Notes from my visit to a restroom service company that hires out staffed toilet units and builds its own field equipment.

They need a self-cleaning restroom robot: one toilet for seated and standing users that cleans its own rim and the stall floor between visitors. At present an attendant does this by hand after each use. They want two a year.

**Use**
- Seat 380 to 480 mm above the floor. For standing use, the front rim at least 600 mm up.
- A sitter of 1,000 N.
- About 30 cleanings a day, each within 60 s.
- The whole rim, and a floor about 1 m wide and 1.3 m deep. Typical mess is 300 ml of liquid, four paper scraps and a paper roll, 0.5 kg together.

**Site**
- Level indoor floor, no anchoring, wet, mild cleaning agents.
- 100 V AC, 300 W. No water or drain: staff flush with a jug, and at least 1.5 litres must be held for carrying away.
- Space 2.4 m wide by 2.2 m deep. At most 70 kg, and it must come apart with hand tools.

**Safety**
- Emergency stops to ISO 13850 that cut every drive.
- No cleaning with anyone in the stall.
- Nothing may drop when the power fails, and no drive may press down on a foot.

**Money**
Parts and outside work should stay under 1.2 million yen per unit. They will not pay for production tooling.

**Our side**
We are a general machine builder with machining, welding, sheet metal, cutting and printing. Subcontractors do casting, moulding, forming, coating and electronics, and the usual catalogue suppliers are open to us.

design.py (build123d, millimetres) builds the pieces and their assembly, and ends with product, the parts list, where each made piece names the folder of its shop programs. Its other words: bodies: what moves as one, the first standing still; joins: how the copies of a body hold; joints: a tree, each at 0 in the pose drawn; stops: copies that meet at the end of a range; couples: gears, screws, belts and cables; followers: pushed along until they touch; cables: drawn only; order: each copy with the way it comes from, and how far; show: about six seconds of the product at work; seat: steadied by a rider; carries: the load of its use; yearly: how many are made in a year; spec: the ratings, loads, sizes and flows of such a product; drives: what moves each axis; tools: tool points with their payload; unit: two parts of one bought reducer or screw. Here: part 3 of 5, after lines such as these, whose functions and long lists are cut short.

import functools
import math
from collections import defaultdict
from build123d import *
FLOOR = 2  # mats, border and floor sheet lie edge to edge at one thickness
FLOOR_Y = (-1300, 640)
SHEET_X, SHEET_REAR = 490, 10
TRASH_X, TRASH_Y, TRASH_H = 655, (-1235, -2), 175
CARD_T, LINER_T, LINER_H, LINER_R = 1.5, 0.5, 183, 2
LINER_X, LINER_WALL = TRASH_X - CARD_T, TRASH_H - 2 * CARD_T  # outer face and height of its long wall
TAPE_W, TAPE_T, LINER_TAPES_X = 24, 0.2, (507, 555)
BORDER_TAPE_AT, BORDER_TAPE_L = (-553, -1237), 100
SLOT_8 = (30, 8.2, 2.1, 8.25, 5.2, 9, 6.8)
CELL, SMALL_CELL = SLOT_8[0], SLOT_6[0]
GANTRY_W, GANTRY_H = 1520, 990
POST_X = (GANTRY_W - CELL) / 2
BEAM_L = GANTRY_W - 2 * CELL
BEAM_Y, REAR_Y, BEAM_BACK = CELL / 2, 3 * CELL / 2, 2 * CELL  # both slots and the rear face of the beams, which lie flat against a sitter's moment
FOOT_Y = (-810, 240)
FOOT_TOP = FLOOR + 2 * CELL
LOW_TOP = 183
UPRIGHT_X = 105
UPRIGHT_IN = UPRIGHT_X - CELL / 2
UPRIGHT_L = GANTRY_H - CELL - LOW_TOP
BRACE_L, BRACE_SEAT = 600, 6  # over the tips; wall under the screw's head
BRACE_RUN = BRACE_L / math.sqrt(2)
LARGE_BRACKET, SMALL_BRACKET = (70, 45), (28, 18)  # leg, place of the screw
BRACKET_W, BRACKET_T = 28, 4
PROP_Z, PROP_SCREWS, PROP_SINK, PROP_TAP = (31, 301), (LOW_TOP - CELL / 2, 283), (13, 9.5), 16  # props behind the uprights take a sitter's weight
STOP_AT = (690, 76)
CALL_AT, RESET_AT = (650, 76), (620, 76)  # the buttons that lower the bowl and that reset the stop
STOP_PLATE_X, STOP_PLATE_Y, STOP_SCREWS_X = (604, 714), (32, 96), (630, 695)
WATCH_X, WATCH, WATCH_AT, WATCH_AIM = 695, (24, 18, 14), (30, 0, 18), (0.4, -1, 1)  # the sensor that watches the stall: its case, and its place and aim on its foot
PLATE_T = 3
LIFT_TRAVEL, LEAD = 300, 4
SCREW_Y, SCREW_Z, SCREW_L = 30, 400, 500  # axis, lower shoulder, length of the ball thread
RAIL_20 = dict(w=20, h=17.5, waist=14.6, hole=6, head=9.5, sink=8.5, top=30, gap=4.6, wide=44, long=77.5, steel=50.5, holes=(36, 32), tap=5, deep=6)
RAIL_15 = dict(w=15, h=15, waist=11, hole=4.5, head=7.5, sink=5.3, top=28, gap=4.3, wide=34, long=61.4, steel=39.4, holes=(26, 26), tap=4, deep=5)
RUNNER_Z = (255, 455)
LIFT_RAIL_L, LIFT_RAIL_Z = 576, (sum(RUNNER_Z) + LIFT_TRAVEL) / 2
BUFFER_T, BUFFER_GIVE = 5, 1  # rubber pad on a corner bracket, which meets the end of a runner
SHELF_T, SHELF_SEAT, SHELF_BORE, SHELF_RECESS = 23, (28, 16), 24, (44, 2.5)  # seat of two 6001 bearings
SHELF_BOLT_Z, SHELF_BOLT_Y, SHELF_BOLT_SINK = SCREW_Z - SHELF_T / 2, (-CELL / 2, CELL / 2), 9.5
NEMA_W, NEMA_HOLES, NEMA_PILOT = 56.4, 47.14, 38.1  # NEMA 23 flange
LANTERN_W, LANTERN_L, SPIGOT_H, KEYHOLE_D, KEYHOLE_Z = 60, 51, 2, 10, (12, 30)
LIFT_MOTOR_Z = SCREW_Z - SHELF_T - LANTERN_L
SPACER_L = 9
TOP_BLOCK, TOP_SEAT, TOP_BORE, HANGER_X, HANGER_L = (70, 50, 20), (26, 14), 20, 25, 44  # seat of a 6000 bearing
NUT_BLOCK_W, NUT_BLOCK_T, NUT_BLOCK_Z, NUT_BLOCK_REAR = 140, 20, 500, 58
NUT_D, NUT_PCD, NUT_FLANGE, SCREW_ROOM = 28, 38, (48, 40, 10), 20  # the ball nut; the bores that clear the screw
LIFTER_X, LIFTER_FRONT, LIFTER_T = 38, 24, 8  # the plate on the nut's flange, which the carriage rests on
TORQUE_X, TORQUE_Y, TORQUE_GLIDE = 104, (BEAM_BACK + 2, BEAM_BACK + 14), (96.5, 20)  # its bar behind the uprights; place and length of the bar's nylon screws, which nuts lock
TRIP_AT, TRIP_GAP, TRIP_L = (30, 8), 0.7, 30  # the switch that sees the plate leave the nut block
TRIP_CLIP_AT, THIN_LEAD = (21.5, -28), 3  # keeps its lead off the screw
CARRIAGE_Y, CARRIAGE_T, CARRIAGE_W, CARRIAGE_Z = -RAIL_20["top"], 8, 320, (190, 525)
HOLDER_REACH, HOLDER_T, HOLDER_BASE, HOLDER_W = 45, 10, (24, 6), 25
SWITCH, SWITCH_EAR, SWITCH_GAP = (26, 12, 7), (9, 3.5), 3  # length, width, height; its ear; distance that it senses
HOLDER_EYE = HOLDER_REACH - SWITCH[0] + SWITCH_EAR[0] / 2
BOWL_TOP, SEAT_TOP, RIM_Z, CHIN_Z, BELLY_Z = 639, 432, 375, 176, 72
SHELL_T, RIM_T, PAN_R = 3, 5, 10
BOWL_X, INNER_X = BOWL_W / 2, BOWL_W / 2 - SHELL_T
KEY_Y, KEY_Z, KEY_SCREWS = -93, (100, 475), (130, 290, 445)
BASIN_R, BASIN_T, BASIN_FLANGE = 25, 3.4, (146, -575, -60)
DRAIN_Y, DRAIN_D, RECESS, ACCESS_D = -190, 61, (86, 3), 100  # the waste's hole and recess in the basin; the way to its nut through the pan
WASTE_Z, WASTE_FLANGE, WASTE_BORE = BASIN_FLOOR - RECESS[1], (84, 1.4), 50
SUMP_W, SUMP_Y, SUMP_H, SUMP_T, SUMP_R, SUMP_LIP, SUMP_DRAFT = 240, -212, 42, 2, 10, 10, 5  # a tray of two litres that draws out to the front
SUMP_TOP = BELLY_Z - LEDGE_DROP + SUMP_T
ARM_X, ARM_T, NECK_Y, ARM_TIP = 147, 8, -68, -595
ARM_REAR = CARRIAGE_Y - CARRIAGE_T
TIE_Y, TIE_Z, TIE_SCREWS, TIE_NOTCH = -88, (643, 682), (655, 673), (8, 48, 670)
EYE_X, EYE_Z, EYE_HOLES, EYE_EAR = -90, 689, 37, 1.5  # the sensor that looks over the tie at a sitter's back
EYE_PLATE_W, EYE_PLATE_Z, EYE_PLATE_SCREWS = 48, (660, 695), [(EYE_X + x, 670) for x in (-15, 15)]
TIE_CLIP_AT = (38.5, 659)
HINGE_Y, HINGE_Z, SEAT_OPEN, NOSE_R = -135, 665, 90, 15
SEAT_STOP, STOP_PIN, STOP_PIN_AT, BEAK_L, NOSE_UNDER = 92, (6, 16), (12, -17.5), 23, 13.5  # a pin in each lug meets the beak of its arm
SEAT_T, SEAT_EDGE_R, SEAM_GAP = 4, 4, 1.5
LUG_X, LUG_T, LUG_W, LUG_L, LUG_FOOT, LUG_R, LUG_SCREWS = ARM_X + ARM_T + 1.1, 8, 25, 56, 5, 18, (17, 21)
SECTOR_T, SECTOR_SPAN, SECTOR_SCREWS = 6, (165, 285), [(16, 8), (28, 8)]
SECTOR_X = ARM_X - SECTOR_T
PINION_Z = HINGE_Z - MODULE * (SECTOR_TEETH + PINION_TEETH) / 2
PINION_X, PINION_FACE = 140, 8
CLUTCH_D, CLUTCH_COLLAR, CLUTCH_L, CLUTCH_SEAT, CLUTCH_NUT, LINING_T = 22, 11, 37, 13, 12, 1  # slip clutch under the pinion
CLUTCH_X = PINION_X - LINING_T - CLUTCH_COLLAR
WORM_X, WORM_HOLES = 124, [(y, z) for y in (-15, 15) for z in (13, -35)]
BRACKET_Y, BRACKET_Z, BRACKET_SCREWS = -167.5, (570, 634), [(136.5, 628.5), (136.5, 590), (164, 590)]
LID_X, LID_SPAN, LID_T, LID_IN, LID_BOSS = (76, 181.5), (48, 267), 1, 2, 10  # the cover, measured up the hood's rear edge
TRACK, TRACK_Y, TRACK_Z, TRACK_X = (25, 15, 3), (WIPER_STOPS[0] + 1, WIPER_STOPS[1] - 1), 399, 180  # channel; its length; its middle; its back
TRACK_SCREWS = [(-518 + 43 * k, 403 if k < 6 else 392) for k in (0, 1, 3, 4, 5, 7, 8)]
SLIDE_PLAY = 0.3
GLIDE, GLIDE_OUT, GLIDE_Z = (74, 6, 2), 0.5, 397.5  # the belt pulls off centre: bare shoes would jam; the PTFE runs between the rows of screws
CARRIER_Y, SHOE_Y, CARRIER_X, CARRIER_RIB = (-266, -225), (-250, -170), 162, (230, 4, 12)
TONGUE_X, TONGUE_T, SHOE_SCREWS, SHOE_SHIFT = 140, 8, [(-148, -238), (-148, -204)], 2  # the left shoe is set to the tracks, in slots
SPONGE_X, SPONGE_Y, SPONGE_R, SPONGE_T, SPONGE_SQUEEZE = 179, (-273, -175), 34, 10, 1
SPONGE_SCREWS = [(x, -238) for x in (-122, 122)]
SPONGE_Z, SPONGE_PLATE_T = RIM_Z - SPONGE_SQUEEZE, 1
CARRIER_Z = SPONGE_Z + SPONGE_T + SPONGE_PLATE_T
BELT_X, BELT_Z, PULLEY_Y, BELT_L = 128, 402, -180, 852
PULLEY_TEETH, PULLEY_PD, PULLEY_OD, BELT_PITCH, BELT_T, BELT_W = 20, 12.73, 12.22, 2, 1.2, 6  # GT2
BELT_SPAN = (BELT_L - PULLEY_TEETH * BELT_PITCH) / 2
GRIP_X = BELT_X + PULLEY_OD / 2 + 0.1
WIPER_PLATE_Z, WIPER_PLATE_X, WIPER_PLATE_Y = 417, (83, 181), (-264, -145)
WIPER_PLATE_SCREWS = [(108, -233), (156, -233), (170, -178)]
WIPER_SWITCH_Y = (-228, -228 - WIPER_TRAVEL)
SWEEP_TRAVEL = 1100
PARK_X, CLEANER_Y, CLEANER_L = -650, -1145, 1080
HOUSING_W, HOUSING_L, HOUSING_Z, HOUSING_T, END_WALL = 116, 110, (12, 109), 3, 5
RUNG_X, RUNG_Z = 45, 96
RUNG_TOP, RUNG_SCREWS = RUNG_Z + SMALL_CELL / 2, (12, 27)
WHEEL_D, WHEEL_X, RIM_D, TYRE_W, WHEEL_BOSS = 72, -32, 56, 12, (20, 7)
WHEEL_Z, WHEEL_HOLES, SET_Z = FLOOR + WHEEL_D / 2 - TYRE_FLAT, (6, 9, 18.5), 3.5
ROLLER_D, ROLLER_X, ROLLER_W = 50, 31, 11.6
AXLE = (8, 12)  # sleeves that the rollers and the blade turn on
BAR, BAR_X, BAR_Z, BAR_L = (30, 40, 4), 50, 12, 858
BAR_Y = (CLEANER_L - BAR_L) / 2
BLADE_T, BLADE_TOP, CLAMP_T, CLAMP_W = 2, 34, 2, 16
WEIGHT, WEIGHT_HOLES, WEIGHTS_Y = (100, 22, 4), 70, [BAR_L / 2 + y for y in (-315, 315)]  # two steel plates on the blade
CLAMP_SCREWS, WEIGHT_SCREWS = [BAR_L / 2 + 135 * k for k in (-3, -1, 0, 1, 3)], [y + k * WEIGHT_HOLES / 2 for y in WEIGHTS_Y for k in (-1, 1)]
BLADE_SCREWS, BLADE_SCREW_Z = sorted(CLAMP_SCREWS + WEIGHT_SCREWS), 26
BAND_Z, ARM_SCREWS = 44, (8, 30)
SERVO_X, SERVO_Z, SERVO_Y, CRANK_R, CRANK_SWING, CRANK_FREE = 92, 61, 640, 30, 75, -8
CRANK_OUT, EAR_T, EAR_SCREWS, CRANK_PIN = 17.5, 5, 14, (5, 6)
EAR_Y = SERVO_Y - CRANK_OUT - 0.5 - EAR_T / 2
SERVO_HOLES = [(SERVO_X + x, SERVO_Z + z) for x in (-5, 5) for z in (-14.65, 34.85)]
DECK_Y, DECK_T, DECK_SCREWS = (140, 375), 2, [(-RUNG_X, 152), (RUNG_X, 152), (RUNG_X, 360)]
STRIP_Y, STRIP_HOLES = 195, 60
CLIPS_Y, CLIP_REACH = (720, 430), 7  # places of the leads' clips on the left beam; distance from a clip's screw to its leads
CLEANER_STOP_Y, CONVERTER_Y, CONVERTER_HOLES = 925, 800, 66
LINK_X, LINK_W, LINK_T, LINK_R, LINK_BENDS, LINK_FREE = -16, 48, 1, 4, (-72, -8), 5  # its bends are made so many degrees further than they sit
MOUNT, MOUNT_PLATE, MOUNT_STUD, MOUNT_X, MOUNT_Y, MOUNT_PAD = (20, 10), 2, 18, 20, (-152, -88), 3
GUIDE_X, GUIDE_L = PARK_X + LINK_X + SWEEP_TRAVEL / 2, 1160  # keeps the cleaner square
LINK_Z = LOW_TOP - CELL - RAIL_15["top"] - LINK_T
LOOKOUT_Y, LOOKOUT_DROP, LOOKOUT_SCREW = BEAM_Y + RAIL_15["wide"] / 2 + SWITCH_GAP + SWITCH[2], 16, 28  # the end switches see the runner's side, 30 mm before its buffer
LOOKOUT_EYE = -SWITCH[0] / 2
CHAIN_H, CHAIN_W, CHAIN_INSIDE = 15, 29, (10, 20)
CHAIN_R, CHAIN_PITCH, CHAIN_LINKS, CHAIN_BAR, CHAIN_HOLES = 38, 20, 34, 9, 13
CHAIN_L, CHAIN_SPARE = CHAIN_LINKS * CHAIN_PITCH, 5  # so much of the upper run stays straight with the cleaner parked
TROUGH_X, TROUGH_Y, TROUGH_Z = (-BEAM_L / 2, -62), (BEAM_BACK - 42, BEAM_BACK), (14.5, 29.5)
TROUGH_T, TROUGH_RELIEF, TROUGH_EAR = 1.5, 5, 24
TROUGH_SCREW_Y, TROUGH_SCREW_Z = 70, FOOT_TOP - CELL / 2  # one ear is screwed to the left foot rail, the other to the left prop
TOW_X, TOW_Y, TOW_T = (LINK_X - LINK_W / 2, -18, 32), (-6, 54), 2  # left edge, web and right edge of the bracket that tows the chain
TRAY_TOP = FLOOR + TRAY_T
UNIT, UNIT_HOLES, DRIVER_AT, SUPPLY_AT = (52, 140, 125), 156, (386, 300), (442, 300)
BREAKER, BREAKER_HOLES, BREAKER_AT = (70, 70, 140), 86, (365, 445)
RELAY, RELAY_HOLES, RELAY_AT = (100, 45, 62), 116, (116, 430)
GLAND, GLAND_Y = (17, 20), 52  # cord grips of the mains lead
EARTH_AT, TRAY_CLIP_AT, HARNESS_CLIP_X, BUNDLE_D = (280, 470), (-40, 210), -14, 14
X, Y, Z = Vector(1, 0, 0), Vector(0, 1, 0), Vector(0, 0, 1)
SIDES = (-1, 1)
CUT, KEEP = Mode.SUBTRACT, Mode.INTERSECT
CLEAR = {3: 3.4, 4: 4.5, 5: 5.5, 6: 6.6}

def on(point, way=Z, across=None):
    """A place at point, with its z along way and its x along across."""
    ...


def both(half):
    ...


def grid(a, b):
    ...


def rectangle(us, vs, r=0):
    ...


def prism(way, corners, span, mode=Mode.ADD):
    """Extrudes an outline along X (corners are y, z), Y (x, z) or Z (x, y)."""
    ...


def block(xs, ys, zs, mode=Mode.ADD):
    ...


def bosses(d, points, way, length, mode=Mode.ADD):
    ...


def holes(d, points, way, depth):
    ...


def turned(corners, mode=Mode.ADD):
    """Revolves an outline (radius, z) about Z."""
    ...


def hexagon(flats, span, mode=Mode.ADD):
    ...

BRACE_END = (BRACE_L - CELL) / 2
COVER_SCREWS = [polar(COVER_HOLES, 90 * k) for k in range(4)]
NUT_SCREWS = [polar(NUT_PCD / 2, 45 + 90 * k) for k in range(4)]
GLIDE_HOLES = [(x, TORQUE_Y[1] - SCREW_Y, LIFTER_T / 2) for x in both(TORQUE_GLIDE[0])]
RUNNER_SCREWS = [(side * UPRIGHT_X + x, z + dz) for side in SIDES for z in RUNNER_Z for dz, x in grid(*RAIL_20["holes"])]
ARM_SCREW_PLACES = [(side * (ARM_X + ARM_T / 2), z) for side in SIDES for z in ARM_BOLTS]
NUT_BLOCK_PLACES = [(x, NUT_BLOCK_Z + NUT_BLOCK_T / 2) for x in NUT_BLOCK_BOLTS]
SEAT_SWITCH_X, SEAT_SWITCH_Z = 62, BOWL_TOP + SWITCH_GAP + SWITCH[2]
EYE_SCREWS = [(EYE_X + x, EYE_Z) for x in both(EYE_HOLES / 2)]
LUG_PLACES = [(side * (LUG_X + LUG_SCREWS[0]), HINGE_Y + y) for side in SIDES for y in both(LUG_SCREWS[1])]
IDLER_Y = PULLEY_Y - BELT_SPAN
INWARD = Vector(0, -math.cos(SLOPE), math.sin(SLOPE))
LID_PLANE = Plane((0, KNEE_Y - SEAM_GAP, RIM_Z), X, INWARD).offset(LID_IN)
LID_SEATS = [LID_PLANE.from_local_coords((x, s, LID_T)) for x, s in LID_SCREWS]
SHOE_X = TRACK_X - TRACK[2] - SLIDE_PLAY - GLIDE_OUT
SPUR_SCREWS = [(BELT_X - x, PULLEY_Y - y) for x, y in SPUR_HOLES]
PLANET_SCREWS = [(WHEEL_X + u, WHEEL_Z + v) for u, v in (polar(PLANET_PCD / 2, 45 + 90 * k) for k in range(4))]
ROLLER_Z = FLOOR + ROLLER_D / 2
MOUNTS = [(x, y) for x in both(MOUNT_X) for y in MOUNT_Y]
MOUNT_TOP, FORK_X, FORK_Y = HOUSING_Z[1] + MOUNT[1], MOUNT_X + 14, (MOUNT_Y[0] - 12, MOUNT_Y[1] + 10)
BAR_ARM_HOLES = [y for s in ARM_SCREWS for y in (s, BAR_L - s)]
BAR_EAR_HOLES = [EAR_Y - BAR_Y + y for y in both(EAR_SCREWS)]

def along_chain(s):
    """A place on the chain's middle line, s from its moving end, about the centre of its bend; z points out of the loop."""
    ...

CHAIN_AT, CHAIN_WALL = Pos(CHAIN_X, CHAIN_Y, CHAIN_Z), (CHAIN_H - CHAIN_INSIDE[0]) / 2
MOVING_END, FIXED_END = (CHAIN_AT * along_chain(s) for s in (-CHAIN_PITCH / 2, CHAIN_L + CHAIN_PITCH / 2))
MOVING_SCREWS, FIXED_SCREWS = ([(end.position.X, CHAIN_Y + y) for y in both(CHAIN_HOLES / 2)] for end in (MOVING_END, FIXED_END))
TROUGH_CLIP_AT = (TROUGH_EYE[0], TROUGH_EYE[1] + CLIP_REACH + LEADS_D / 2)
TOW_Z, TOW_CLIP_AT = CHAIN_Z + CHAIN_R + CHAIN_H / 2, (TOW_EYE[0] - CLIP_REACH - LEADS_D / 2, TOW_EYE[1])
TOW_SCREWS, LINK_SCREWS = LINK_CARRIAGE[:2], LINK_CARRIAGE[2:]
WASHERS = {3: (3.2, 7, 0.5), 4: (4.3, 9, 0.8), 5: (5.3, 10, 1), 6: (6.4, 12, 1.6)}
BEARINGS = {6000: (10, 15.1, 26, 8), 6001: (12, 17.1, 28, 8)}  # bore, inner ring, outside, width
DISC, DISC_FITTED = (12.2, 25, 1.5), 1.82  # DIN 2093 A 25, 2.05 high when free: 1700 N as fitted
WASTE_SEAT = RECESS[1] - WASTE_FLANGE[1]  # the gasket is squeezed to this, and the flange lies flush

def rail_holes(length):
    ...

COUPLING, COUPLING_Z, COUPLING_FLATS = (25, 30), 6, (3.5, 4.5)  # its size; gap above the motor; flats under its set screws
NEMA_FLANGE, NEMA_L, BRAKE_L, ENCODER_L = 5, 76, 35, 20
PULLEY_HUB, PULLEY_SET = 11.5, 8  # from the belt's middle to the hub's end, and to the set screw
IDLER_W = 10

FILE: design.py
def make_belt():
    with BuildPart() as belt:
        with BuildSketch(Plane.XY.offset(-BELT_W / 2)):
            SlotCenterToCenter(BELT_SPAN, PULLEY_OD + 2 * BELT_T, rotation=90)
            SlotCenterToCenter(BELT_SPAN, PULLEY_OD, rotation=90, mode=CUT)
        extrude(amount=BELT_W)
    return belt.part


def make_drag_chain():
    """Its links are drawn as one, as they lie with the cleaner parked"""
    lower = along_chain(CHAIN_L).position.X
    with BuildPart() as chain:
        for (h, w), mode in (((CHAIN_H, CHAIN_W), Mode.ADD), (CHAIN_INSIDE, CUT)):
            inner, outer = (CHAIN_R + r for r in both(h / 2))
            prism(Y, [(lower, -outer), (lower, -inner), (-inner, -inner, inner), (-inner, inner, inner),
                      (CHAIN_SPARE, inner), (CHAIN_SPARE, outer), (-outer, outer, outer), (-outer, -outer, outer)], both(w / 2), mode)
        with Locations(*[along_chain(CHAIN_PITCH * (k + 0.5)) for k in range(CHAIN_LINKS)]):  # windows between the cross bars
            Box(CHAIN_PITCH - CHAIN_BAR, CHAIN_INSIDE[1], 2 * CHAIN_H, mode=CUT)
    return chain.part


def make_chain_end():
    """Its back lies toward z, and it is open toward the inside of the loop."""
    with BuildPart() as end:
        Box(CHAIN_PITCH, CHAIN_W, CHAIN_H)
        block(both(CHAIN_PITCH), both(CHAIN_INSIDE[1] / 2), (-CHAIN_H, CHAIN_INSIDE[0] / 2), CUT)
        holes(CLEAR[3], [(0, y) for y in both(CHAIN_HOLES / 2)], Z, CHAIN_H)
    return end.part


SERVO_EAR, HORN_T = 2.5, 3


def make_servo():
    """The underside of its ears is z = 0."""
    with BuildPart() as servo:
        prism(Z, rectangle((-10.1, 30.3), both(10), 1.5), (-27, 10.5))
        prism(Z, rectangle((-17.15, 37.35), both(9), 1.5), (0, SERVO_EAR))
        bosses(13, [(0, 0)], Z, 12.5)
        holes(4.2, [(z - SERVO_Z, x - SERVO_X) for x, z in SERVO_HOLES], Z, SERVO_EAR)
        holes(6, [(0, 0, 12.5)], -Z, 12)
    return servo.part


def make_servo_horn():
    with BuildPart() as horn:
        prism(Z, [(-7, -7, 6), (CRANK_R + 4, -4, 3.5), (CRANK_R + 4, 4, 3.5), (-7, 7, 6)], (CRANK_OUT - HORN_T, CRANK_OUT))
        bosses(5.9, [(0, 0, 1)], Z, CRANK_OUT - 1)
        holes(3, [(CRANK_R, 0, CRANK_OUT)], -Z, HORN_T)
    return horn.part


# ======== Bought electrics
def make_switch():
    """Reflective light switch; its screw stands at the origin."""
    (length, w, h), (ear, t) = SWITCH, SWITCH_EAR
    with BuildPart() as switch:
        prism(Y, [(-ear / 2, 0), (length - ear / 2, 0), (length - ear / 2, h, 1), (ear / 2, h, 1), (ear / 2, t), (-ear / 2, t)], both(w / 2))
        holes(3.2, [(0, 0)], Z, t)
    return switch.part


def eared_case(size, pitch, ear, hole):
    """A case on z = 0, with an ear at each end of x."""
    length, w, h = size
    with BuildPart() as case:
        prism(Z, rectangle(both(length / 2), both(w / 2), 2), (0, h))
        prism(Z, rectangle(both(pitch / 2 + 1.5 * hole), both(w / 2 - 2), 2), (0, ear))
        holes(hole, [(x, 0) for x in both(pitch / 2)], Z, ear)
    return case.part


EAR, TERMINAL_H = 2, 8


def make_presence_sensor():
    """Sharp GP2Y0A21; it looks along z, and its socket lies toward y."""
    with BuildPart() as sensor:
        prism(Z, rectangle(both(22.25), both(3.75), 3.7), (0, EYE_EAR))
        block(both(14.75), both(6.5), (0, 6.3))
        block(both(14.75), both(4.2), (0, 13.5))
        block(both(5), (0, 12.4), (1, 6.3))
        holes(3.2, [(x, 0) for x in both(EYE_HOLES / 2)], Z, EYE_EAR)
        holes(6, [(x, 0, 13.5) for x in both(10)], -Z, 1.5)
    return sensor.part


def make_stall_sensor():
    """A case on a swivel foot, whose screw stands at the origin."""
    aim = Vector(WATCH_AIM).normalized()
    with BuildPart() as sensor:
        prism(Z, rectangle((-8, WATCH_AT[0] + 8), both(9), 4), (0, EAR))
        bosses(6, [WATCH_AT[:2]], Z, WATCH_AT[2])
        with Locations(on(WATCH_AT, aim, aim.cross(X).normalized())):
            Box(*WATCH)
        holes(9, [Vector(WATCH_AT) + aim * WATCH[2] / 2], -aim, 1.5)
        holes(CLEAR[4], [(0, 0)], Z, EAR)
    return sensor.part


def make_trip_switch():
    """Its sensing face is z = 0."""
    with BuildPart() as switch:
        bosses(8, [(0, 0)], Z, TRIP_L)
    return switch.part


LUG_RING_T, LUG_END = 0.8, 18.3


def make_earth_lug():
    """Drawn as crimped; its wire leaves along x."""
    with BuildPart() as lug:
        bosses(8.5, [(0, 0)], Z, LUG_RING_T)
        block((0, 9), both(1.7), (0, LUG_RING_T))
        bosses(4.9, [(7.8, 0, 2.45)], X, LUG_END - 7.8)
        holes(4.3, [(0, 0)], Z, LUG_RING_T)
    return lug.part


def make_lift_driver():
    """A case with louvres and a row of terminals, none above 24 V."""
    w, length, h = UNIT
    with BuildPart() as unit:
        add(eared_case((length, w, h), UNIT_HOLES, EAR, CLEAR[4]))
        for k in range(-4, 5):
            for side in SIDES:
                block((12 * k - 2, 12 * k + 2), (side * (w / 2 - 1.5), side * w), (15, 45), CUT)
        block(both(length / 2 - 15), both(7), (h, h + TERMINAL_H))
    return unit.part


def cord_grip(at, way):
    flats, high = GLAND
    with BuildPart(mode=Mode.PRIVATE) as grip:
        hexagon(flats, (0, 0.6 * high))
        turned([(0, 0), (flats / 2 - 0.5, 0), (flats / 2 - 0.5, high, 4), (0, high)])
    return on(at, way) * grip.part


def make_power_supply():
    """Sealed: the mains lead goes in through a cord grip, and only the 24 V output has terminals."""
    w, length, h = UNIT
    with BuildPart() as unit:
        add(eared_case((length, w, h), UNIT_HOLES, EAR, CLEAR[4]))
        block((20, length / 2 - 15), both(7), (h, h + TERMINAL_H))
        add(cord_grip((-GLAND_Y, 0, h), Z))
    return unit.part

def make_safety_relay():
    length, w, h = RELAY
    with BuildPart() as relay:
        add(eared_case(RELAY, RELAY_HOLES, EAR, CLEAR[4]))
        for side in SIDES:
            block(both(length / 2 - 8), (side * (w / 2 - 14), side * (w / 2 - 2)), (h, h + TERMINAL_H))
    return relay.part


def make_breaker():
    with BuildPart() as breaker:
        add(eared_case(BREAKER, BREAKER_HOLES, EAR, CLEAR[4]))
        block(both(8), (-BREAKER[1] / 2 - 8, 0), (BREAKER[2] - 45, BREAKER[2] - 35))  # toggle
        add([cord_grip((0, 0, BREAKER[2]), Z), cord_grip((0, -BREAKER[1] / 2, 30), -Y)])
    return breaker.part


def clip_eye(d):
    """Where the lead lies in a clip."""
    return Vector(0, CLIP_REACH + d / 2, d / 2 + 1)


def make_cable_clip(d):
    """Its screw stands at the origin, and the lead runs along x."""
    with BuildPart() as clip:
        block(both(5), (-5, clip_eye(d).Y), (0, EAR))
        bosses(d + 2, [clip_eye(d) - X * 5], X, 10)
        holes(d, [clip_eye(d) - X * 5], X, 10)
        holes(CLEAR[4], [(0, 0)], Z, EAR)
    return clip.part


def make_mains_plug():
    """NEMA 5-15, lying on its side; its cord leaves at -x."""
    with BuildPart() as plug:
        prism(Z, [(-20, -6), (-8, -6, 5), (0, -13, 3), (18, -13, 1), (18, 13, 1), (0, 13, 3), (-8, 6, 5), (-20, 6)], (0, 24))
        for y in both(6.35):
            block((18, 35), (y - 0.75, y + 0.75), (3.5, 9.9))
        bosses(4.8, [(18, 0, 18.6)], X, 21)
    return plug.part


CONVERTER, STRIP = (52, 30, 20), (50, 20, 16)


def make_converter():
    return eared_case(CONVERTER, CONVERTER_HOLES, EAR, CLEAR[4])


def make_terminal_strip():
    length, w, h = STRIP
    with BuildPart() as strip:
        add(eared_case(STRIP, STRIP_HOLES, 2 * EAR, CLEAR[3]))
        for k in range(-2, 3):
            block((8 * k - 1, 8 * k + 1), both(w), (h - 6, h), CUT)
        holes(4, [(8 * k + 4, y, h) for k in range(-3, 3) for y in both(4)], -Z, 4)
    return strip.part


STOP_NECK, STOP_DEEP = 13, 47


def make_stop_body():
    with BuildPart() as body:
        turned([(0, -STOP_NECK), (11, -STOP_NECK), (11, 0), (14.75, 0), (14.75, 11, 1), (0, 11)])
    return body.part


def make_stop_head():
    with BuildPart() as head:
        turned([(0, 11), (11, 11), (11, 20), (20, 20, 1), (20, 39, 7), (0, 39)])
    return head.part


def make_stop_contacts():
    with BuildPart() as contacts:
        prism(Z, rectangle(both(10), both(19), 1.5), (-STOP_DEEP, -STOP_NECK))
        holes(5.5, [(x, y, -STOP_DEEP) for x, y in grid(10, 26)], Z, 3)
    return contacts.part


CALL_DEEP = 26


def make_push_button():
    with BuildPart() as button:
        turned([(0, -CALL_DEEP), (6, -CALL_DEEP), (6, -18), (8, -18), (8, 0), (9, 0), (9, 1), (8, 2), (6.2, 2), (6.2, 1.6), (6, 1.6), (6, 2), (0, 2)])
    return button.part


# ======== Where each copy stands, and the order in which they go together
AT, BODIES, SLID_IN, STANDARD, JOINS = defaultdict(list), defaultdict(list), defaultdict(list), {}, []
NORMS = {"Cap": "ISO4762 M", "Button": "ISO7380 M", "Countersunk": "ISO10642 M", "Set": "ISO4026 M", "Tapping": "TAPPING "}
WET = ("Button", "Countersunk", "Tapping")  # these screws are of A2
HOME = Location()


def place(body, name, *places):
    """Stands copies of a piece on a body, and gives their names."""
    copies = [f"{name}-{len(AT[name]) + k + 1}" for k in range(len(places))]
    AT[name] += places
    BODIES[body] += copies
    return copies


def put(copies, way=Z, travel=80):
    return {"put": copies, "from": list(way), "travel": travel}


def fit(body, name, at, way=Z, travel=80):
    return put(place(body, name, *(at if isinstance(at, list) else [at])), way, travel)


def aside(name, steps, way=Z, travel=200):
    """Builds a group on the bench, then puts it in."""
    return [{"group": name, "steps": steps}, put([f"@{name}"], way, travel)]


def join(kind, copy, *others):
    JOINS.extend([copy, other, kind] for other in others)


def standard(body, name, norm, points, way, travel=12):
    STANDARD[name] = {"bought": norm, **({} if norm.startswith("INSERT") else {"finish": "zinc steel"})}
    return fit(body, name, [on(p, way) for p in points], way, travel)


def screws(body, kind, d, length, points, way, sunk=0):
    """way leads from the work to the heads."""
    size = f"{d}x{length}" if kind == "Tapping" else f"M{d}x{length}"
    step = standard(body, f"{kind} screw {size}", f"{NORMS[kind]}{d}x{length}", points, way, length + sunk + 3)
    if kind in WET:
        STANDARD[f"{kind} screw {size}"].update(material="stainless steel 304", finish="stainless steel")
    return step


def washers(body, d, points, way):
    return standard(body, f"Washer M{d}", f"ISO7089 M{d}", points, way)


def inserts(body, d, length, points, way, host):
    step = standard(body, f"Insert M{d}x{length}", f"INSERT M{d}x{length}", points, way)
    join("press", host, *step["put"])  # knurled, and melted in
    return step


def into_slot(body, kind, d, length, grip, bar, points, way, along, slot=SLOT_8, sunk=0):
    """Screws through grip into nuts in a bar's slot; the points lie on the bar's face."""
    SLID_IN[bar] += place(body, f"Slot {slot[1]:.0f} nut M{d}", *[on(Vector(p) - way * slot[2], way, along) for p in points])
    return screws(body, kind, d, length, [Vector(p) + way * grip for p in points], way, sunk)


def loaded(bar, along, length):
    """A profile, with all its nuts slid in from one end."""
    return [put([bar]), put(SLID_IN[bar], along, length)]


def corner_bracket(size, corner, a, bar_a, b, bar_b):
    """One leg runs along a on bar_a, the other along b on bar_b."""
    screw, corner = (LARGE_BRACKET if size == "Large" else SMALL_BRACKET)[1], Vector(corner)
    return [fit("frame", f"{size} bracket", on(corner, b, a), (a + b).normalized(), 40),
            into_slot("frame", "Cap", 6, 12, BRACKET_T, bar_a, [corner + a * screw], b, a),
            into_slot("frame", "Cap", 6, 12, BRACKET_T, bar_b, [corner + b * screw], a, b)]


def end_switch(bar, end, way, behind):
    """A holder on a bar's slot, whose switch looks at the end of the travel."""
    foot = Vector(end) + behind * (SWITCH[2] + SWITCH_GAP)
    eye = foot + way * HOLDER_EYE
    steps = [fit("frame", "Switch holder", on(foot, way, behind)), fit("frame", "Light switch", on(eye, -behind, way), way, 30),
             screws("frame", "Tapping", 2.9, 13, [eye - behind * SWITCH_EAR[1]], -behind)]
    return [*aside(steps[0]["put"][0].lower(), steps, way, 40),
            into_slot("frame", "Cap", 6, 14, HOLDER_BASE[1], bar, [foot + behind * (HOLDER_T + HOLDER_BASE[0] / 2)], way, behind)]


def sweep_switch(beam, x):
    under = LOW_TOP - CELL
    eye = Vector(x + LOOKOUT_EYE, LOOKOUT_Y, under - LOOKOUT_DROP)
    steps = [fit("frame", "Sweep switch holder", Pos(x, 0, under)), fit("frame", "Light switch", on(eye, -Y), -Y, 30), screws("frame", "Tapping", 2.9, 13, [eye - Y * SWITCH_EAR[1]], -Y)]
    return [*aside(steps[0]["put"][0].lower(), steps, -Z, 40), into_slot("frame", "Cap", 6, 14, HOLDER_BASE[1], beam, [(x + LOOKOUT_SCREW, REAR_Y, under)], -Z, X)]


def end_stop(bar, end, way, behind):
    """A bracket on a bar's slot, with a buffer's face at the end of the travel."""
    corner = Vector(end) + behind * BUFFER_T
    steps = [fit("frame", "Small bracket", on(corner, way, behind)), fit("frame", "Buffer", on(end, behind, way), -behind, 20)]
    join("glue", *steps[0]["put"], *steps[1]["put"])
    return [*aside(steps[1]["put"][0].lower(), steps, way, 40), into_slot("frame", "Cap", 6, 12, BRACKET_T, bar, [corner + behind * SMALL_BRACKET[1]], way, behind)]


def bearing(size, z, way, travel):
    at = Pos(0, SCREW_Y, z)
    for name in (f"Inner ring {size}", f"Outer ring {size}"):
        STANDARD[name] = {"bought": f"BEARING {size}"}
    return put(place("lift screw", f"Inner ring {size}", at) + place("frame", f"Outer ring {size}", at), way, travel)


def motor(body, name, at, rotor, shaft_at, way, travel):
    return put(place(body, name, at) + place(rotor, f"{name} shaft", shaft_at), way, travel)


def stop_button(body, top, panel):
    return [put(place(body, "Stop body", top) + place(body, "Stop head", top), Z, 20),
            fit(body, "Stop nut", top * Pos(0, 0, -panel - 6), -Z, 15), fit(body, "Stop contacts", top, -Z, 15)]


def floor_steps():
    steps = [fit("frame", name, HOME) for name in ("Floor sheet", "Floor border", "Left mat", "Right mat", "Trash liner", "Trash box")]
    join("glue", "Floor border-1", "Floor sheet-1", "Left mat-1", "Right mat-1")  # butt seams, taped from below
    join("glue", "Trash liner-1", "Floor sheet-1")  # likewise
    join("glue", "Trash liner-1", "Sealant bead-1", "Sealant bead-2")
    beads = place("frame", "Sealant bead", *[on((LINER_X - LINER_T, y - end * LINER_T, 0), Z, along) for y, end, along in zip(TRASH_Y, SIDES, (Y, -X))])
    join("glue", "Trash box-1", "Trash liner-1", "Flap tape-1")
    join("rests", "Absorbent sheet-1", "Trash liner-1")
    join("glue", "Floor sheet-1", "Floor tape-1", "Floor tape-2")
    join("glue", "Floor border-1", "Border tape-1")
    return [*steps, {"put": beads, "in_place": "poured"}, fit("frame", "Absorbent sheet", HOME, Z, 200), fit("frame", "Flap tape", HOME, X, 20), fit("frame", "Border tape", Pos(*BORDER_TAPE_AT, FLOOR)),
            fit("frame", "Floor tape", [on((-SHEET_X - TAPE_W / 2, FLOOR_Y[0], FLOOR + TAPE_T), -Z, Y), on((SHEET_X, SHEET_REAR, FLOOR), Z, -X)])]


def guide_steps(beam):
    """The sweep's rail, carriage, buffers and switches go on the low beam before it is built in."""
    under, reach = LOW_TOP - CELL, (SWEEP_TRAVEL + RAIL_15["long"]) / 2
    into_runner = lambda length, places, z: [washers("cleaner", 4, [(PARK_X + x, y, z) for x, y in places], -Z),
                                             screws("cleaner", "Button", 4, length, [(PARK_X + x, y, z - WASHERS[4][2]) for x, y in places], -Z)]
    return [fit("frame", "Sweep rail", on((GUIDE_X, BEAM_Y, under), -Z), -Z, 20),
            into_slot("frame", "Cap", 4, 16, RAIL_15["h"] - RAIL_15["sink"], beam, [(GUIDE_X + x, BEAM_Y, under) for x in rail_holes(GUIDE_L)[::2]], -Z, X),
            fit("cleaner", "Sweep runner", on((PARK_X + LINK_X, BEAM_Y, under), -Z), -X, 160),
            fit("cleaner", "Guide link", Pos(PARK_X, 0, 0), -Z, 20), *into_runner(6, LINK_SCREWS, LINK_Z),
            *[step for side in SIDES for step in end_stop(beam, (GUIDE_X + side * reach, BEAM_Y, under), -Z, X * side) + sweep_switch(beam, GUIDE_X + side * SWEEP_TRAVEL / 2)],
            fit("cleaner", "Tow bracket", Pos(PARK_X, 0, 0), -Z, 20), *into_runner(8, TOW_SCREWS, LINK_Z - TOW_T)]


def upright_steps(upright, side):
    """The right rail's screws are drawn tight only when the carriage is on, and has been run along the left rail."""
    x, inner, reach = side * UPRIGHT_X, side * UPRIGHT_IN, (RUNNER_Z[1] - RUNNER_Z[0] + LIFT_TRAVEL + RAIL_20["long"]) / 2
    steps = [*loaded(upright, Z, UPRIGHT_L), fit("frame", "Lift rail", on((x, 0, LIFT_RAIL_Z), -Y, Z), -Y, 20),
             into_slot("frame", "Cap", 5, 16, RAIL_20["h"] - RAIL_20["sink"], upright, [(x, 0, LIFT_RAIL_Z + z) for z in rail_holes(LIFT_RAIL_L)], -Y, Z),
             fit("bowl", "Lift runner", [on((x, 0, z), -Y, Z) for z in RUNNER_Z], Z, UPRIGHT_L),
             *[step for end in SIDES for step in end_stop(upright, (x, 0, LIFT_RAIL_Z + end * reach), -Y, Z * end)],
             *end_switch(upright, (inner, BEAM_Y, NUT_BLOCK_Z + NUT_BLOCK_T + LIFT_TRAVEL + BUFFER_GIVE), -X * side, Z)]
    return steps + (end_switch(upright, (inner, BEAM_Y, NUT_BLOCK_Z - BUFFER_GIVE), -X * side, -Z) if side > 0 else [])


def prop_steps(x, *bars):
    axis, grip = Vector(x, BEAM_BACK + CELL / 2), CELL - PROP_SINK[1]
    steps = [fit("frame", "Prop", on(axis, Z, Y)), standard("frame", "Nut M8", "ISO4032 M8", [axis + Z * PROP_Z[0]], -Z), fit("frame", "Levelling foot", Pos(axis + Z * FLOOR), -Z, 30)]
    if x < 0:  # the chain's trough is screwed to the left one
        steps.insert(1, put(SLID_IN["Prop-1"], -Z, 30))
    return [*aside(steps[0]["put"][0].lower(), steps, Y, 60), washers("frame", 6, [(x, BEAM_BACK + grip, z) for z in PROP_SCREWS], Y),
            *[into_slot("frame", "Cap", 6, 30, grip + WASHERS[6][2], bar, [(x, BEAM_BACK, z)], Y, along, sunk=PROP_SINK[1]) for bar, z, along in zip(bars, PROP_SCREWS, (X, Z))]]


HARNESS_CLIP = on((HARNESS_CLIP_X, BEAM_BACK, GANTRY_H - CELL / 2), Y, Z)
STALL_SENSOR = on((WATCH_X, 0, GANTRY_H - CELL / 2), -Y, -Z)


def gantry_steps():
    top, inside, steps = GANTRY_H - CELL, BEAM_L / 2, []
    low_beam, top_beam = place("frame", "Cross beam", *[on((-inside, CELL, z - CELL / 2), X, Z) for z in (LOW_TOP, GANTRY_H)])
    feet = place("frame", "Foot rail", *[on((x, FOOT_Y[0], FLOOR + CELL), Y) for x in both(POST_X)])
    posts = place("frame", "Post", *[Pos(x, CELL, FOOT_TOP) for x in both(POST_X)])
    uprights = place("frame", "Upright", *[on((side * UPRIGHT_X, CELL, LOW_TOP), Z, X * side) for side in SIDES])
    for side, foot, post, mat in zip(SIDES, feet, posts, ("Left mat-1", "Right mat-1")):
        x, out = side * POST_X, (Z - Y).normalized()
        caps = [fit("frame", "Foot cap", on((x, y, FLOOR + CELL), Y * end), Y * end, 15) for end, y in zip(SIDES, FOOT_Y)]
        join("press", foot, *[cap["put"][0] for cap in caps])
        join("rests", foot, mat)
        middle, seat = Vector(x, -BRACE_RUN / 2, FOOT_TOP + BRACE_RUN / 2) - out * CELL / 2, BRACE_END * math.sqrt(2)
        steps += [*aside(foot.lower(), [*loaded(foot, Y, FOOT_Y[1] - FOOT_Y[0]), *caps]), *aside(post.lower(), loaded(post, Z, GANTRY_H)),
                  *corner_bracket("Small", (x, 0, FOOT_TOP), -Y, foot, Z, post), *corner_bracket("Small", (x, 2 * CELL, FOOT_TOP), Y, foot, Z, post),
                  fit("frame", "Brace", on(middle, (Y + Z).normalized(), out), out),
                  into_slot("frame", "Cap", 6, 14, BRACE_SEAT, post, [(x, 0, FOOT_TOP + seat)], -Y, Z),
                  into_slot("frame", "Cap", 6, 14, BRACE_SEAT, foot, [(x, -seat, FOOT_TOP)], Z, Y)]
    steps += aside("low beam", [*loaded(low_beam, X, BEAM_L), *guide_steps(low_beam)], Y, 300)
    for side, post, upright in zip(SIDES, posts, uprights):
        steps += aside(upright.lower(), upright_steps(upright, side), Y)
        for y in (BEAM_Y, REAR_Y):
            steps += [*corner_bracket("Small", (side * inside, y, LOW_TOP), -X * side, low_beam, Z, post), *corner_bracket("Small", (side * (UPRIGHT_IN + CELL), y, LOW_TOP), X * side, low_beam, Z, upright)]
        steps += prop_steps(side * UPRIGHT_X, low_beam, upright)
    steps += aside("top beam", loaded(top_beam, X, BEAM_L))
    for side, post, upright in zip(SIDES, posts, uprights):
        for size, y in (("Small", REAR_Y), ("Large", BEAM_Y)):
            steps += [*corner_bracket(size, (side * inside, y, top), -X * side, top_beam, -Z, post), *corner_bracket(size, (side * (UPRIGHT_IN + CELL), y, top), X * side, top_beam, -Z, upright)]
    panel = GANTRY_H + PLATE_T
    buttons = [fit("frame", "Stop plate", Pos(0, 0, GANTRY_H)), *stop_button("frame", on((*STOP_AT, panel), Z, Y), PLATE_T)]
    for name, at in (("Call", CALL_AT), ("Reset", RESET_AT)):
        buttons += [fit("frame", f"{name} button", Pos(*at, panel), Z, 30), fit("frame", f"{name} nut", Pos(*at, GANTRY_H - 3), -Z, 30)]
    join("glue", low_beam, "Liner tape-1", "Liner tape-2")
    return [*steps, fit("frame", "Harness clip", HARNESS_CLIP, Y), into_slot("frame", "Button", 4, 10, EAR, top_beam, [HARNESS_CLIP.position], Y, X),
            *aside("buttons", buttons), into_slot("frame", "Button", 6, 10, PLATE_T, top_beam, [(x, REAR_Y, GANTRY_H) for x in STOP_SCREWS_X], Z, X),
            fit("frame", "Stall sensor", STALL_SENSOR, -Y), into_slot("frame", "Button", 4, 10, EAR, top_beam, [STALL_SENSOR.position], -Y, X),
            fit("frame", "Liner tape", [Pos(x, 0, 0) for x in LINER_TAPES_X], (Z - Y).normalized(), 20)]


TIE_BACK = TIE_Y + ARM_T / 2
TRIP_CLIPS = [on((TRIP_CLIP_AT[0], SCREW_Y + TRIP_CLIP_AT[1], NUT_BLOCK_Z + NUT_BLOCK_T), Z, -Y), on((TIE_CLIP_AT[0], TIE_BACK, TIE_CLIP_AT[1]), Y, -Z)]


def lift_steps():
    axis = lambda z, x=0, y=0: Vector(x, SCREW_Y + y, z)
    width, tail = BEARINGS[6001][3], SCREW_Z + SCREW_L
    spacer, block_z = SCREW_Z - SHELF_SEAT[1] - SPACER_L, GANTRY_H - CELL - HANGER_L - TOP_BLOCK[2]
    STANDARD["Lock nut M12"] = {"bought": "ISO4035 M12x1"}
    join("rests", "Nut block-1", "Lifting plate-1")  # on meeting an obstacle, nut and plate run on down alone and trip the switch; that stroke is left out
    lifter = NUT_BLOCK_Z - LIFTER_T
    spindle = [put(place("lift screw", "Ball screw", Pos(axis(SCREW_Z))) + place("bowl", "Ball nut", on(axis(lifter - NUT_FLANGE[2]), -Z))),
               fit("bowl", "Lifting plate", Pos(axis(lifter)), Z, SCREW_L), screws("bowl", "Cap", 5, 16, [axis(lifter - NUT_FLANGE[2], *p) for p in NUT_SCREWS], -Z),
               fit("bowl", "Glide screw", [on((x, BEAM_BACK + SLIDE_PLAY + TORQUE_GLIDE[1], lifter + z), Y) for x, _, z in GLIDE_HOLES], Y, 25),
               standard("bowl", "Nut M4", "ISO4032 M4", [axis(lifter) + p for p in GLIDE_HOLES], Y), fit("bowl", "Nut block", Pos(axis(NUT_BLOCK_Z)), Z, SCREW_L),
               fit("bowl", "Lead clip", TRIP_CLIPS[0]), screws("bowl", "Button", 4, 8, [TRIP_CLIPS[0].position + Z * EAR], Z),
               fit("bowl", "Trip switch", Pos(axis(NUT_BLOCK_Z + TRIP_GAP, *TRIP_AT)), Z, 30), fit("bowl", "Trip nut", Pos(axis(NUT_BLOCK_Z + NUT_BLOCK_T, *TRIP_AT)), Z, 20),
               bearing(6000, tail, Z, 20), fit("lift screw", "Circlip", Pos(axis(tail + width)), Z, 10)]
    drive = [fit("frame", "Bearing shelf", Pos(axis(SCREW_Z))), bearing(6001, SCREW_Z - 2 * width, Z, 30), bearing(6001, SCREW_Z - width, Z, 20),
             fit("frame", "Bearing cover", Pos(axis(SCREW_Z))), screws("frame", "Cap", 4, 12, [axis(SCREW_Z + PLATE_T, *p) for p in COVER_SCREWS], Z),
             *aside("spindle", spindle), fit("lift screw", "Bearing spacer", Pos(axis(spacer)), -Z), fit("lift screw", "Lock nut M12", Pos(axis(spacer - 6)), -Z),
             fit("lift screw", "Coupling", Pos(axis(LIFT_MOTOR_Z + COUPLING_Z)), -Z), fit("frame", "Motor lantern", Pos(axis(LIFT_MOTOR_Z)), -Z),
             motor("frame", "Lift motor", Pos(axis(LIFT_MOTOR_Z)), "lift screw", on(axis(LIFT_MOTOR_Z), Z, Y), -Z, 40),
             screws("frame", "Cap", 5, 65, [axis(LIFT_MOTOR_Z - NEMA_FLANGE, *p) for p in grid(NEMA_HOLES, NEMA_HOLES)], -Z),
             screws("lift screw", "Set", 4, 8, [axis(LIFT_MOTOR_Z + z, 0, flat + 8) for z, flat in zip(KEYHOLE_Z, COUPLING_FLATS)], Y, LANTERN_W / 2),
             fit("frame", "Top block", Pos(axis(block_z)), Z, 30)]
    hangers = [(x, BEAM_Y, GANTRY_H - CELL) for x in both(HANGER_X)]
    steps = [*aside("screw drive", drive, Y), fit("frame", "Hanger", [on(p, -Z) for p in hangers], -Y),
             into_slot("frame", "Cap", 6, 70, HANGER_L + TOP_BLOCK[2], "Cross beam-2", hangers, -Z, X)]
    for side in SIDES:
        seats = [axis(SHELF_BOLT_Z, side * (UPRIGHT_IN + CELL - SHELF_BOLT_SINK), y) for y in SHELF_BOLT_Y]
        steps.append(screws("frame", "Cap", 6, 35, seats, X * side, SHELF_BOLT_SINK))
    carriage = [fit("bowl", "Carriage plate", on((0, CARRIAGE_Y, 0), -Y)), fit("bowl", "Bowl arm", [on((x, 0, 0), X) for x in (-ARM_X - ARM_T, ARM_X)], -Y),
                screws("bowl", "Cap", 5, 20, [(x, CARRIAGE_Y, z) for x, z in ARM_SCREW_PLACES], Y),
                fit("bowl", "Hinge tie", on((0, TIE_Y + ARM_T / 2, 0), -Y)),
                *[screws("bowl", "Cap", 4, 16, [(side * (ARM_X + ARM_T), TIE_Y, z) for z in TIE_SCREWS], X * side) for side in SIDES],
                fit("bowl", "Light switch", on((SEAT_SWITCH_X, TIE_Y, SEAT_SWITCH_Z), -Z), -Z),
                screws("bowl", "Cap", 3, 10, [(SEAT_SWITCH_X, TIE_Y, SEAT_SWITCH_Z - SWITCH_EAR[1])], -Z),
                fit("bowl", "Sensor plate", on((0, TIE_BACK + PLATE_T, 0), -Y)), screws("bowl", "Button", 4, 10, [(x, TIE_BACK + PLATE_T, z) for x, z in EYE_PLATE_SCREWS], Y),
                fit("bowl", "Presence sensor", on((EYE_X, TIE_BACK, EYE_Z), -Y), -Y), screws("bowl", "Button", 3, 6, [(x, TIE_BACK - EYE_EAR, z) for x, z in EYE_SCREWS], -Y),
                fit("bowl", "Lead clip", TRIP_CLIPS[1], Y), screws("bowl", "Button", 4, 8, [TRIP_CLIPS[1].position + Y * EAR], Y)]
    return [*steps, *aside("carriage", carriage, -Y), washers("bowl", 5, [(x, ARM_REAR, z) for x, z in RUNNER_SCREWS], -Y),
            screws("bowl", "Cap", 5, 14, [(x, ARM_REAR - WASHERS[5][2], z) for x, z in RUNNER_SCREWS], -Y),
            screws("bowl", "Cap", 6, 20, [(x, ARM_REAR, z) for x, z in NUT_BLOCK_PLACES], -Y)]


def bowl_steps():
    drain, reach = lambda z: Vector(0, DRAIN_Y, z), SUMP_W / 2 + SUMP_LIP + 0.5
    rails = [on(Vector(0, SUMP_Y, BELLY_Z) + out * reach, Z, out) for out in (-X, X, Y)]
    bowl = [fit("bowl", "Bowl rim", HOME), fit("bowl", "Basin", HOME, -Z, 300), fit("bowl", "Waste gasket", Pos(drain(WASTE_Z)), Z, 300), fit("bowl", "Waste", Pos(drain(WASTE_Z + WASTE_SEAT)), Z, 300),
            fit("bowl", "Waste nut", on(drain(WASTE_Z - BASIN_T), -Z), -Z), fit("bowl", "Splash back", HOME, Y, 150), fit("bowl", "Bowl shell", HOME, -Y, 600),
            fit("bowl", "Bowl pan", HOME, -Z, 600), fit("bowl", "Sump rail", rails, -Z), fit("bowl", "Sump", Pos(0, SUMP_Y, SUMP_TOP), -Y, 300)]
    join("glue", "Bowl rim-1", "Basin-1", "Splash back-1", "Bowl shell-1", "Bowl pan-1")
    join("glue", "Bowl pan-1", "Bowl shell-1", "Sump rail-1", "Sump rail-2", "Sump rail-3")
    join("glue", "Basin-1", "Splash back-1")
    join("rests", "Sump-1", "Sump rail-1", "Sump rail-2", "Sump rail-3")
    join("rests", "Bowl rim-1", "Bowl arm-1", "Bowl arm-2")
    steps = aside("bowl", bowl, -Y, 600)
    for side in SIDES:
        steps += [fit("bowl", "Side key", Pos(side * (BOWL_X - CELL / 2), KEY_Y, 0), X * side),
                  screws("bowl", "Cap", 4, 30, [(side * (BOWL_X - SLOT_8[5]), KEY_Y, z) for z in KEY_SCREWS], X * side, SLOT_8[5])]
    return steps


def wiper_steps():
    plate_top, pulley, idler = WIPER_PLATE_Z + PLATE_T, Vector(BELT_X, PULLEY_Y, BELT_Z), Vector(BELT_X, IDLER_Y, BELT_Z)
    switch = lambda y: fit("seat", "Light switch", on((GRIP_X, y, WIPER_PLATE_Z), -Z, Y), -Z, 20)
    eye = lambda y: [(GRIP_X, y, WIPER_PLATE_Z - SWITCH_EAR[1])]
    drive = [fit("seat", "Wiper motor plate", Pos(0, 0, WIPER_PLATE_Z)),
             motor("seat", "Wiper motor", on((BELT_X, PULLEY_Y, plate_top), -Z), "wiper pulley", on((BELT_X, PULLEY_Y, plate_top), -Z, Y), Z, 30),
             screws("seat", "Button", 3, 6, [(x, y, WIPER_PLATE_Z) for x, y in SPUR_SCREWS], -Z), fit("wiper pulley", "Belt pulley", on(pulley, Z, Y), -Z, 30),
             screws("wiper pulley", "Set", 3, 5, [pulley + Z * PULLEY_SET + Y * 7.5], Y), switch(WIPER_SWITCH_Y[0]), screws("seat", "Button", 3, 8, eye(WIPER_SWITCH_Y[0]), -Z)]
    under = CARRIER_Z - SPONGE_PLATE_T
    left = [fit("wiper", "Wiper shoe", HOME), inserts("wiper", 3, 6, [(x, y, CARRIER_Z + SHELL_T) for x, y in SHOE_SCREWS], -Z, "Wiper shoe-1")]
    slide = [fit("wiper", "Wiper carrier", HOME), inserts("wiper", 3, 6, [(x, y, CARRIER_Z) for x, y in SPONGE_SCREWS], -Z, "Wiper carrier-1"), *aside("left shoe", left),
             washers("wiper", 3, [(x, y, CARRIER_Z) for x, y in SHOE_SCREWS], -Z), screws("wiper", "Button", 3, 8, [(x, y, CARRIER_Z - WASHERS[3][2]) for x, y in SHOE_SCREWS], -Z),
             *[fit("wiper", "Wear strip", on((side * (SHOE_X + GLIDE_OUT), sum(SHOE_Y) / 2, GLIDE_Z), -X * side), X * side) for side in SIDES],
             fit("seat", "Left track", Pos(-TRACK_X, 0, TRACK_Z), -X), fit("seat", "Right track", Pos(TRACK_X, 0, TRACK_Z), X)]
    join("glue", "Sponge plate-1", "Rim sponge-1")
    return [*aside("wiper drive", drive, Y), screws("seat", "Tapping", 2.9, 9.5, [(x, y, WIPER_PLATE_Z) for x, y in WIPER_PLATE_SCREWS], -Z),
            switch(WIPER_SWITCH_Y[1]), screws("seat", "Tapping", 2.9, 9.5, eye(WIPER_SWITCH_Y[1]), -Z),
            inserts("seat", 5, 8, [idler + Z * IDLER_W / 2], -Z, "Seat-1"), put(place("seat", "Idler hub", Pos(idler)) + place("wiper idler", "Belt idler", Pos(idler)), -Z),
            screws("seat", "Button", 5, 16, [idler - Z * IDLER_W / 2], -Z), {"put": place("seat", "Belt", Pos((pulley + idler) / 2)), "in_place": "wound"},  # looped over both pulleys
            *aside("wiper slide", slide, -Z), *[screws("seat", "Countersunk", 3, 8, [(side * BOWL_X, y, z) for y, z in TRACK_SCREWS], X * side) for side in SIDES],
            *aside("sponge", [fit("wiper", "Sponge plate", Pos(0, 0, under)), fit("wiper", "Rim sponge", Pos(0, 0, SPONGE_Z), -Z)], -Z),
            screws("wiper", "Button", 3, 6, [(x, y, under) for x, y in SPONGE_SCREWS], -Z, SPONGE_T)]

def seat_steps():
    hinge = lambda x: Vector(x, HINGE_Y, HINGE_Z)
    axle = lambda x: Vector(x, HINGE_Y, PINION_Z)
    shaft, springs = axle(WORM_X), PINION_X + PINION_FACE + DISC_FITTED
    clutch = [("Clutch hub", CLUTCH_X, X), ("Clutch lining", PINION_X - LINING_T, X), ("Pinion", PINION_X, X), ("Disc spring", springs, -X), ("Disc spring", springs, X),
              *[("Lock nut M12", springs + DISC_FITTED + 6 * k, X) for k in range(2)]]
    drive = [fit("seat", "Seat motor bracket", HOME), motor("seat", "Seat motor", on(shaft, X, Z), "seat pinion", on(shaft, X), -X, 40),
             screws("seat", "Button", 4, 8, [shaft + (PLATE_T, y, z) for y, z in WORM_HOLES], X),
             *[fit("seat pinion", name, on(axle(x), way), X, CLUTCH_L) for name, x, way in clutch],
             screws("seat pinion", "Set", 5, 8, [axle(CLUTCH_X + CLUTCH_COLLAR / 2) + Y * CLUTCH_D / 2], Y)]
    seat = [fit("seat", "Hood", HOME), fit("seat", "Seat", HOME, -Y), inserts("seat", 4, 6, [(x, BRACKET_Y, z) for x, z in BRACKET_SCREWS], Y, "Hood-1"),
            *aside("seat drive", drive, Y), screws("seat", "Cap", 4, 10, [(x, BRACKET_Y + PLATE_T, z) for x, z in BRACKET_SCREWS], Y),
            fit("seat", "Hinge lug", [on(hinge(side * LUG_X), X * side, Y * side) for side in SIDES]),
            screws("seat", "Cap", 4, 16, [(x, y, BOWL_TOP + LUG_FOOT) for x, y in LUG_PLACES], Z),
            standard("seat", "Lock nut M4", "ISO10511 M4", [(x, y, BOWL_TOP - SEAT_T) for x, y in LUG_PLACES], -Z),
            *[fit("seat", "Hinge bush", on(hinge(side * LUG_X), X * side), -X * side, 15) for side in SIDES],
            *[fit("seat", "Stop pin", on(hinge(side * (LUG_X + LUG_T)) + (0, *STOP_PIN_AT), -X * side), -X * side, 20) for side in SIDES], *wiper_steps(),
            fit("seat", "Drive cover", Location(LID_PLANE), -INWARD), screws("seat", "Tapping", 2.9, 9.5, [p - INWARD * LID_T for p in LID_SEATS], -INWARD)]
    join("glue", "Hood-1", "Seat-1")
    for k in (1, 2):
        join("press", f"Hinge lug-{k}", f"Hinge bush-{k}", f"Stop pin-{k}")
    return [*aside("seat", seat, -Y, 600), *[fit("bowl", "Hinge pin", on(hinge(side * (ARM_X + ARM_T)), X * side), X * side, 30) for side in SIDES],
            washers("bowl", 5, [hinge(-ARM_X)], X), screws("bowl", "Cap", 5, 12, [hinge(WASHERS[5][2] - ARM_X)], X),
            fit("bowl", "Sector", on(hinge(SECTOR_X), X)), screws("bowl", "Cap", 5, 16, [hinge(SECTOR_X)], -X),
            screws("bowl", "Cap", 4, 12, [hinge(SECTOR_X) + (0, y, z) for y, z in SECTOR_SCREWS], -X)]


def parked(x, y, z):
    """A point of the cleaner."""
    return Vector(PARK_X + x, CLEANER_Y + y, z)


def axle_steps(at, way):
    """A sleeve, clamped to a housing's wall."""
    return [fit("cleaner", "Axle sleeve", on(at, way), way, 20), washers("cleaner", 5, [at + way * AXLE[1]], way), screws("cleaner", "Button", 5, 25, [at + way * (AXLE[1] + WASHERS[5][2])], way),
            standard("cleaner", "Lock nut M5", "ISO7040 M5", [at - way * END_WALL], -way)]


def housing_steps(end, y, out, first=()):
    """A housing with its motor, wheel and roller; out leads away from the cleaner's middle."""
    body = f"{end.lower()} wheel"
    hub, roller, face = parked(WHEEL_X, y, WHEEL_Z) + out, parked(ROLLER_X, y, ROLLER_Z), parked(WHEEL_X, y, WHEEL_Z) - out * END_WALL
    wheel, tyre = fit(body, "Wheel", on(hub, out, Z), out, 30), fit(body, "Tyre", on(hub + out * WHEEL_BOSS[1], out, -Z), out, 30)
    join("glue", *wheel["put"], *tyre["put"])
    return [fit("cleaner", f"{end} housing", Pos(parked(0, y, 0))), *first, motor("cleaner", "Wheel motor", on(face, out), body, on(face, out, Z), -out, 150),
            screws("cleaner", "Countersunk", 3, 10, [parked(x, y, z) for x, z in PLANET_SCREWS], out), wheel,
            screws(body, "Set", 4, 6, [hub + out * SET_Z + Z * 9], Z), tyre,
            fit(f"{end.lower()} roller", "Roller", on(roller + out * (AXLE[1] - ROLLER_W) / 2, out, -Z), out, 20), *axle_steps(roller, out)]


def mount_steps():
    feet, inside = [Vector(PARK_X + x, y) for x, y in MOUNTS], RUNG_TOP - MOUNT_PAD
    mounts = [put(place("cleaner", "Mount plate", Pos(p + Z * HOUSING_Z[1]), on(p + Z * MOUNT_TOP, -Z)) + place("cleaner", "Mount rubber", Pos(p + Z * HOUSING_Z[1])), Z, 30) for p in feet]
    return [*mounts, *mount_nuts(inside, -Z)]


def mount_nuts(z, way):
    seats = [Vector(PARK_X + x, y, z) for x, y in MOUNTS]
    return [standard("cleaner", "Washer M6", "ISO7089 M6", seats, way, 20), standard("cleaner", "Lock nut M6", "ISO7040 M6", [p + way * WASHERS[6][2] for p in seats], way, 20)]


def blade_steps():
    blade, clamp = parked(BAR_X, BAR_Y, 0), parked(BAR_X + BLADE_T, BAR_Y, 0)
    join("glue", "Blade bar-1", "Floor pad-1")
    return [fit("blade", "Blade bar", Pos(blade + Z * BAR_Z)), fit("blade", "Floor pad", Pos(parked(0, BAR_Y, FLOOR)), -Z),
            fit("blade", "Blade", on(blade, X), X), fit("blade", "Blade clamp", on(clamp, X), X),
            screws("blade", "Button", 4, 8, [clamp + (CLAMP_T, y, BLADE_SCREW_Z) for y in CLAMP_SCREWS], X),
            fit("blade", "Blade weight", [on(clamp + (CLAMP_T, y, 0), X) for y in WEIGHTS_Y], X),
            screws("blade", "Button", 4, 12, [clamp + (CLAMP_T + WEIGHT[2], y, BLADE_SCREW_Z) for y in WEIGHT_SCREWS], X),
            fit("blade", "Front blade arm", Pos(parked(0, HOUSING_L, 0))), fit("blade", "Rear blade arm", Pos(parked(0, CLEANER_L - HOUSING_L, 0))),
            screws("blade", "Tapping", 3.9, 13, [blade + (0, y, BAND_Z) for y in BAR_ARM_HOLES], X),
            fit("blade", "Blade ear", Pos(parked(0, EAR_Y, 0)), X), screws("blade", "Cap", 4, 8, [blade + (4, y, BAND_Z) for y in BAR_EAR_HOLES], X)]


TRAY_CLIP, TROUGH_CLIP = on((*TRAY_CLIP_AT, TRAY_TOP), Z, -Y), on((*TROUGH_CLIP_AT, TROUGH_Z[0] + TROUGH_T), Z, -X)
TOW_CLIP = on((PARK_X + TOW_CLIP_AT[0], TOW_CLIP_AT[1], TOW_Z), -Z, Y)
STOP_CLIP, BEAM_CLIPS = on(parked(RUNG_X, CLEANER_STOP_Y, RUNG_TOP + DECK_T), Z, Y), [on(parked(-RUNG_X, y, RUNG_TOP), Z, -Y) for y in CLIPS_Y]


def chain_end_steps(body, places, clip, t):
    """An end of the chain, and the clip beside it, are bolted to a sheet t thick."""
    way, seats = Plane(clip).z_dir, [Vector(x, y, clip.position.Z) for x, y in places]
    return [screws(body, "Button", 3, 10, [p + way * CHAIN_WALL for p in seats], way, CHAIN_H), standard(body, "Lock nut M3", "ISO10511 M3", [p - way * t for p in seats], -way, 7),
            fit(body, "Cable clip", clip, way, 20), washers(body, 4, [clip.position + way * EAR], way), screws(body, "Button", 4, 12, [clip.position + way * (EAR + WASHERS[4][2])], way),
            standard(body, "Lock nut M4", "ISO10511 M4", [clip.position - way * t], -way, 9)]


def chain_steps():
    chain = [fit("frame", "Chain trough", HOME), put(place("frame", "Drag chain", CHAIN_AT) + place("frame", "Chain end", FIXED_END) + place("cleaner", "Chain end", MOVING_END)),
             *chain_end_steps("frame", FIXED_SCREWS, TROUGH_CLIP, TROUGH_T)]
    steps = aside("chain", chain, -Y, 100)
    for bar, at, way, along in (("Foot rail-1", Vector(TROUGH_X[0], TROUGH_SCREW_Y, TROUGH_SCREW_Z), X, Y), ("Prop-1", Vector(-UPRIGHT_X, BEAM_BACK, TROUGH_SCREW_Z), -Y, Z)):
        steps += [washers("frame", 6, [at + way * TROUGH_T], way), into_slot("frame", "Button", 6, 10, TROUGH_T + WASHERS[6][2], bar, [at], way, along)]
    return [*steps, *chain_end_steps("cleaner", MOVING_SCREWS, TOW_CLIP, TOW_T)]
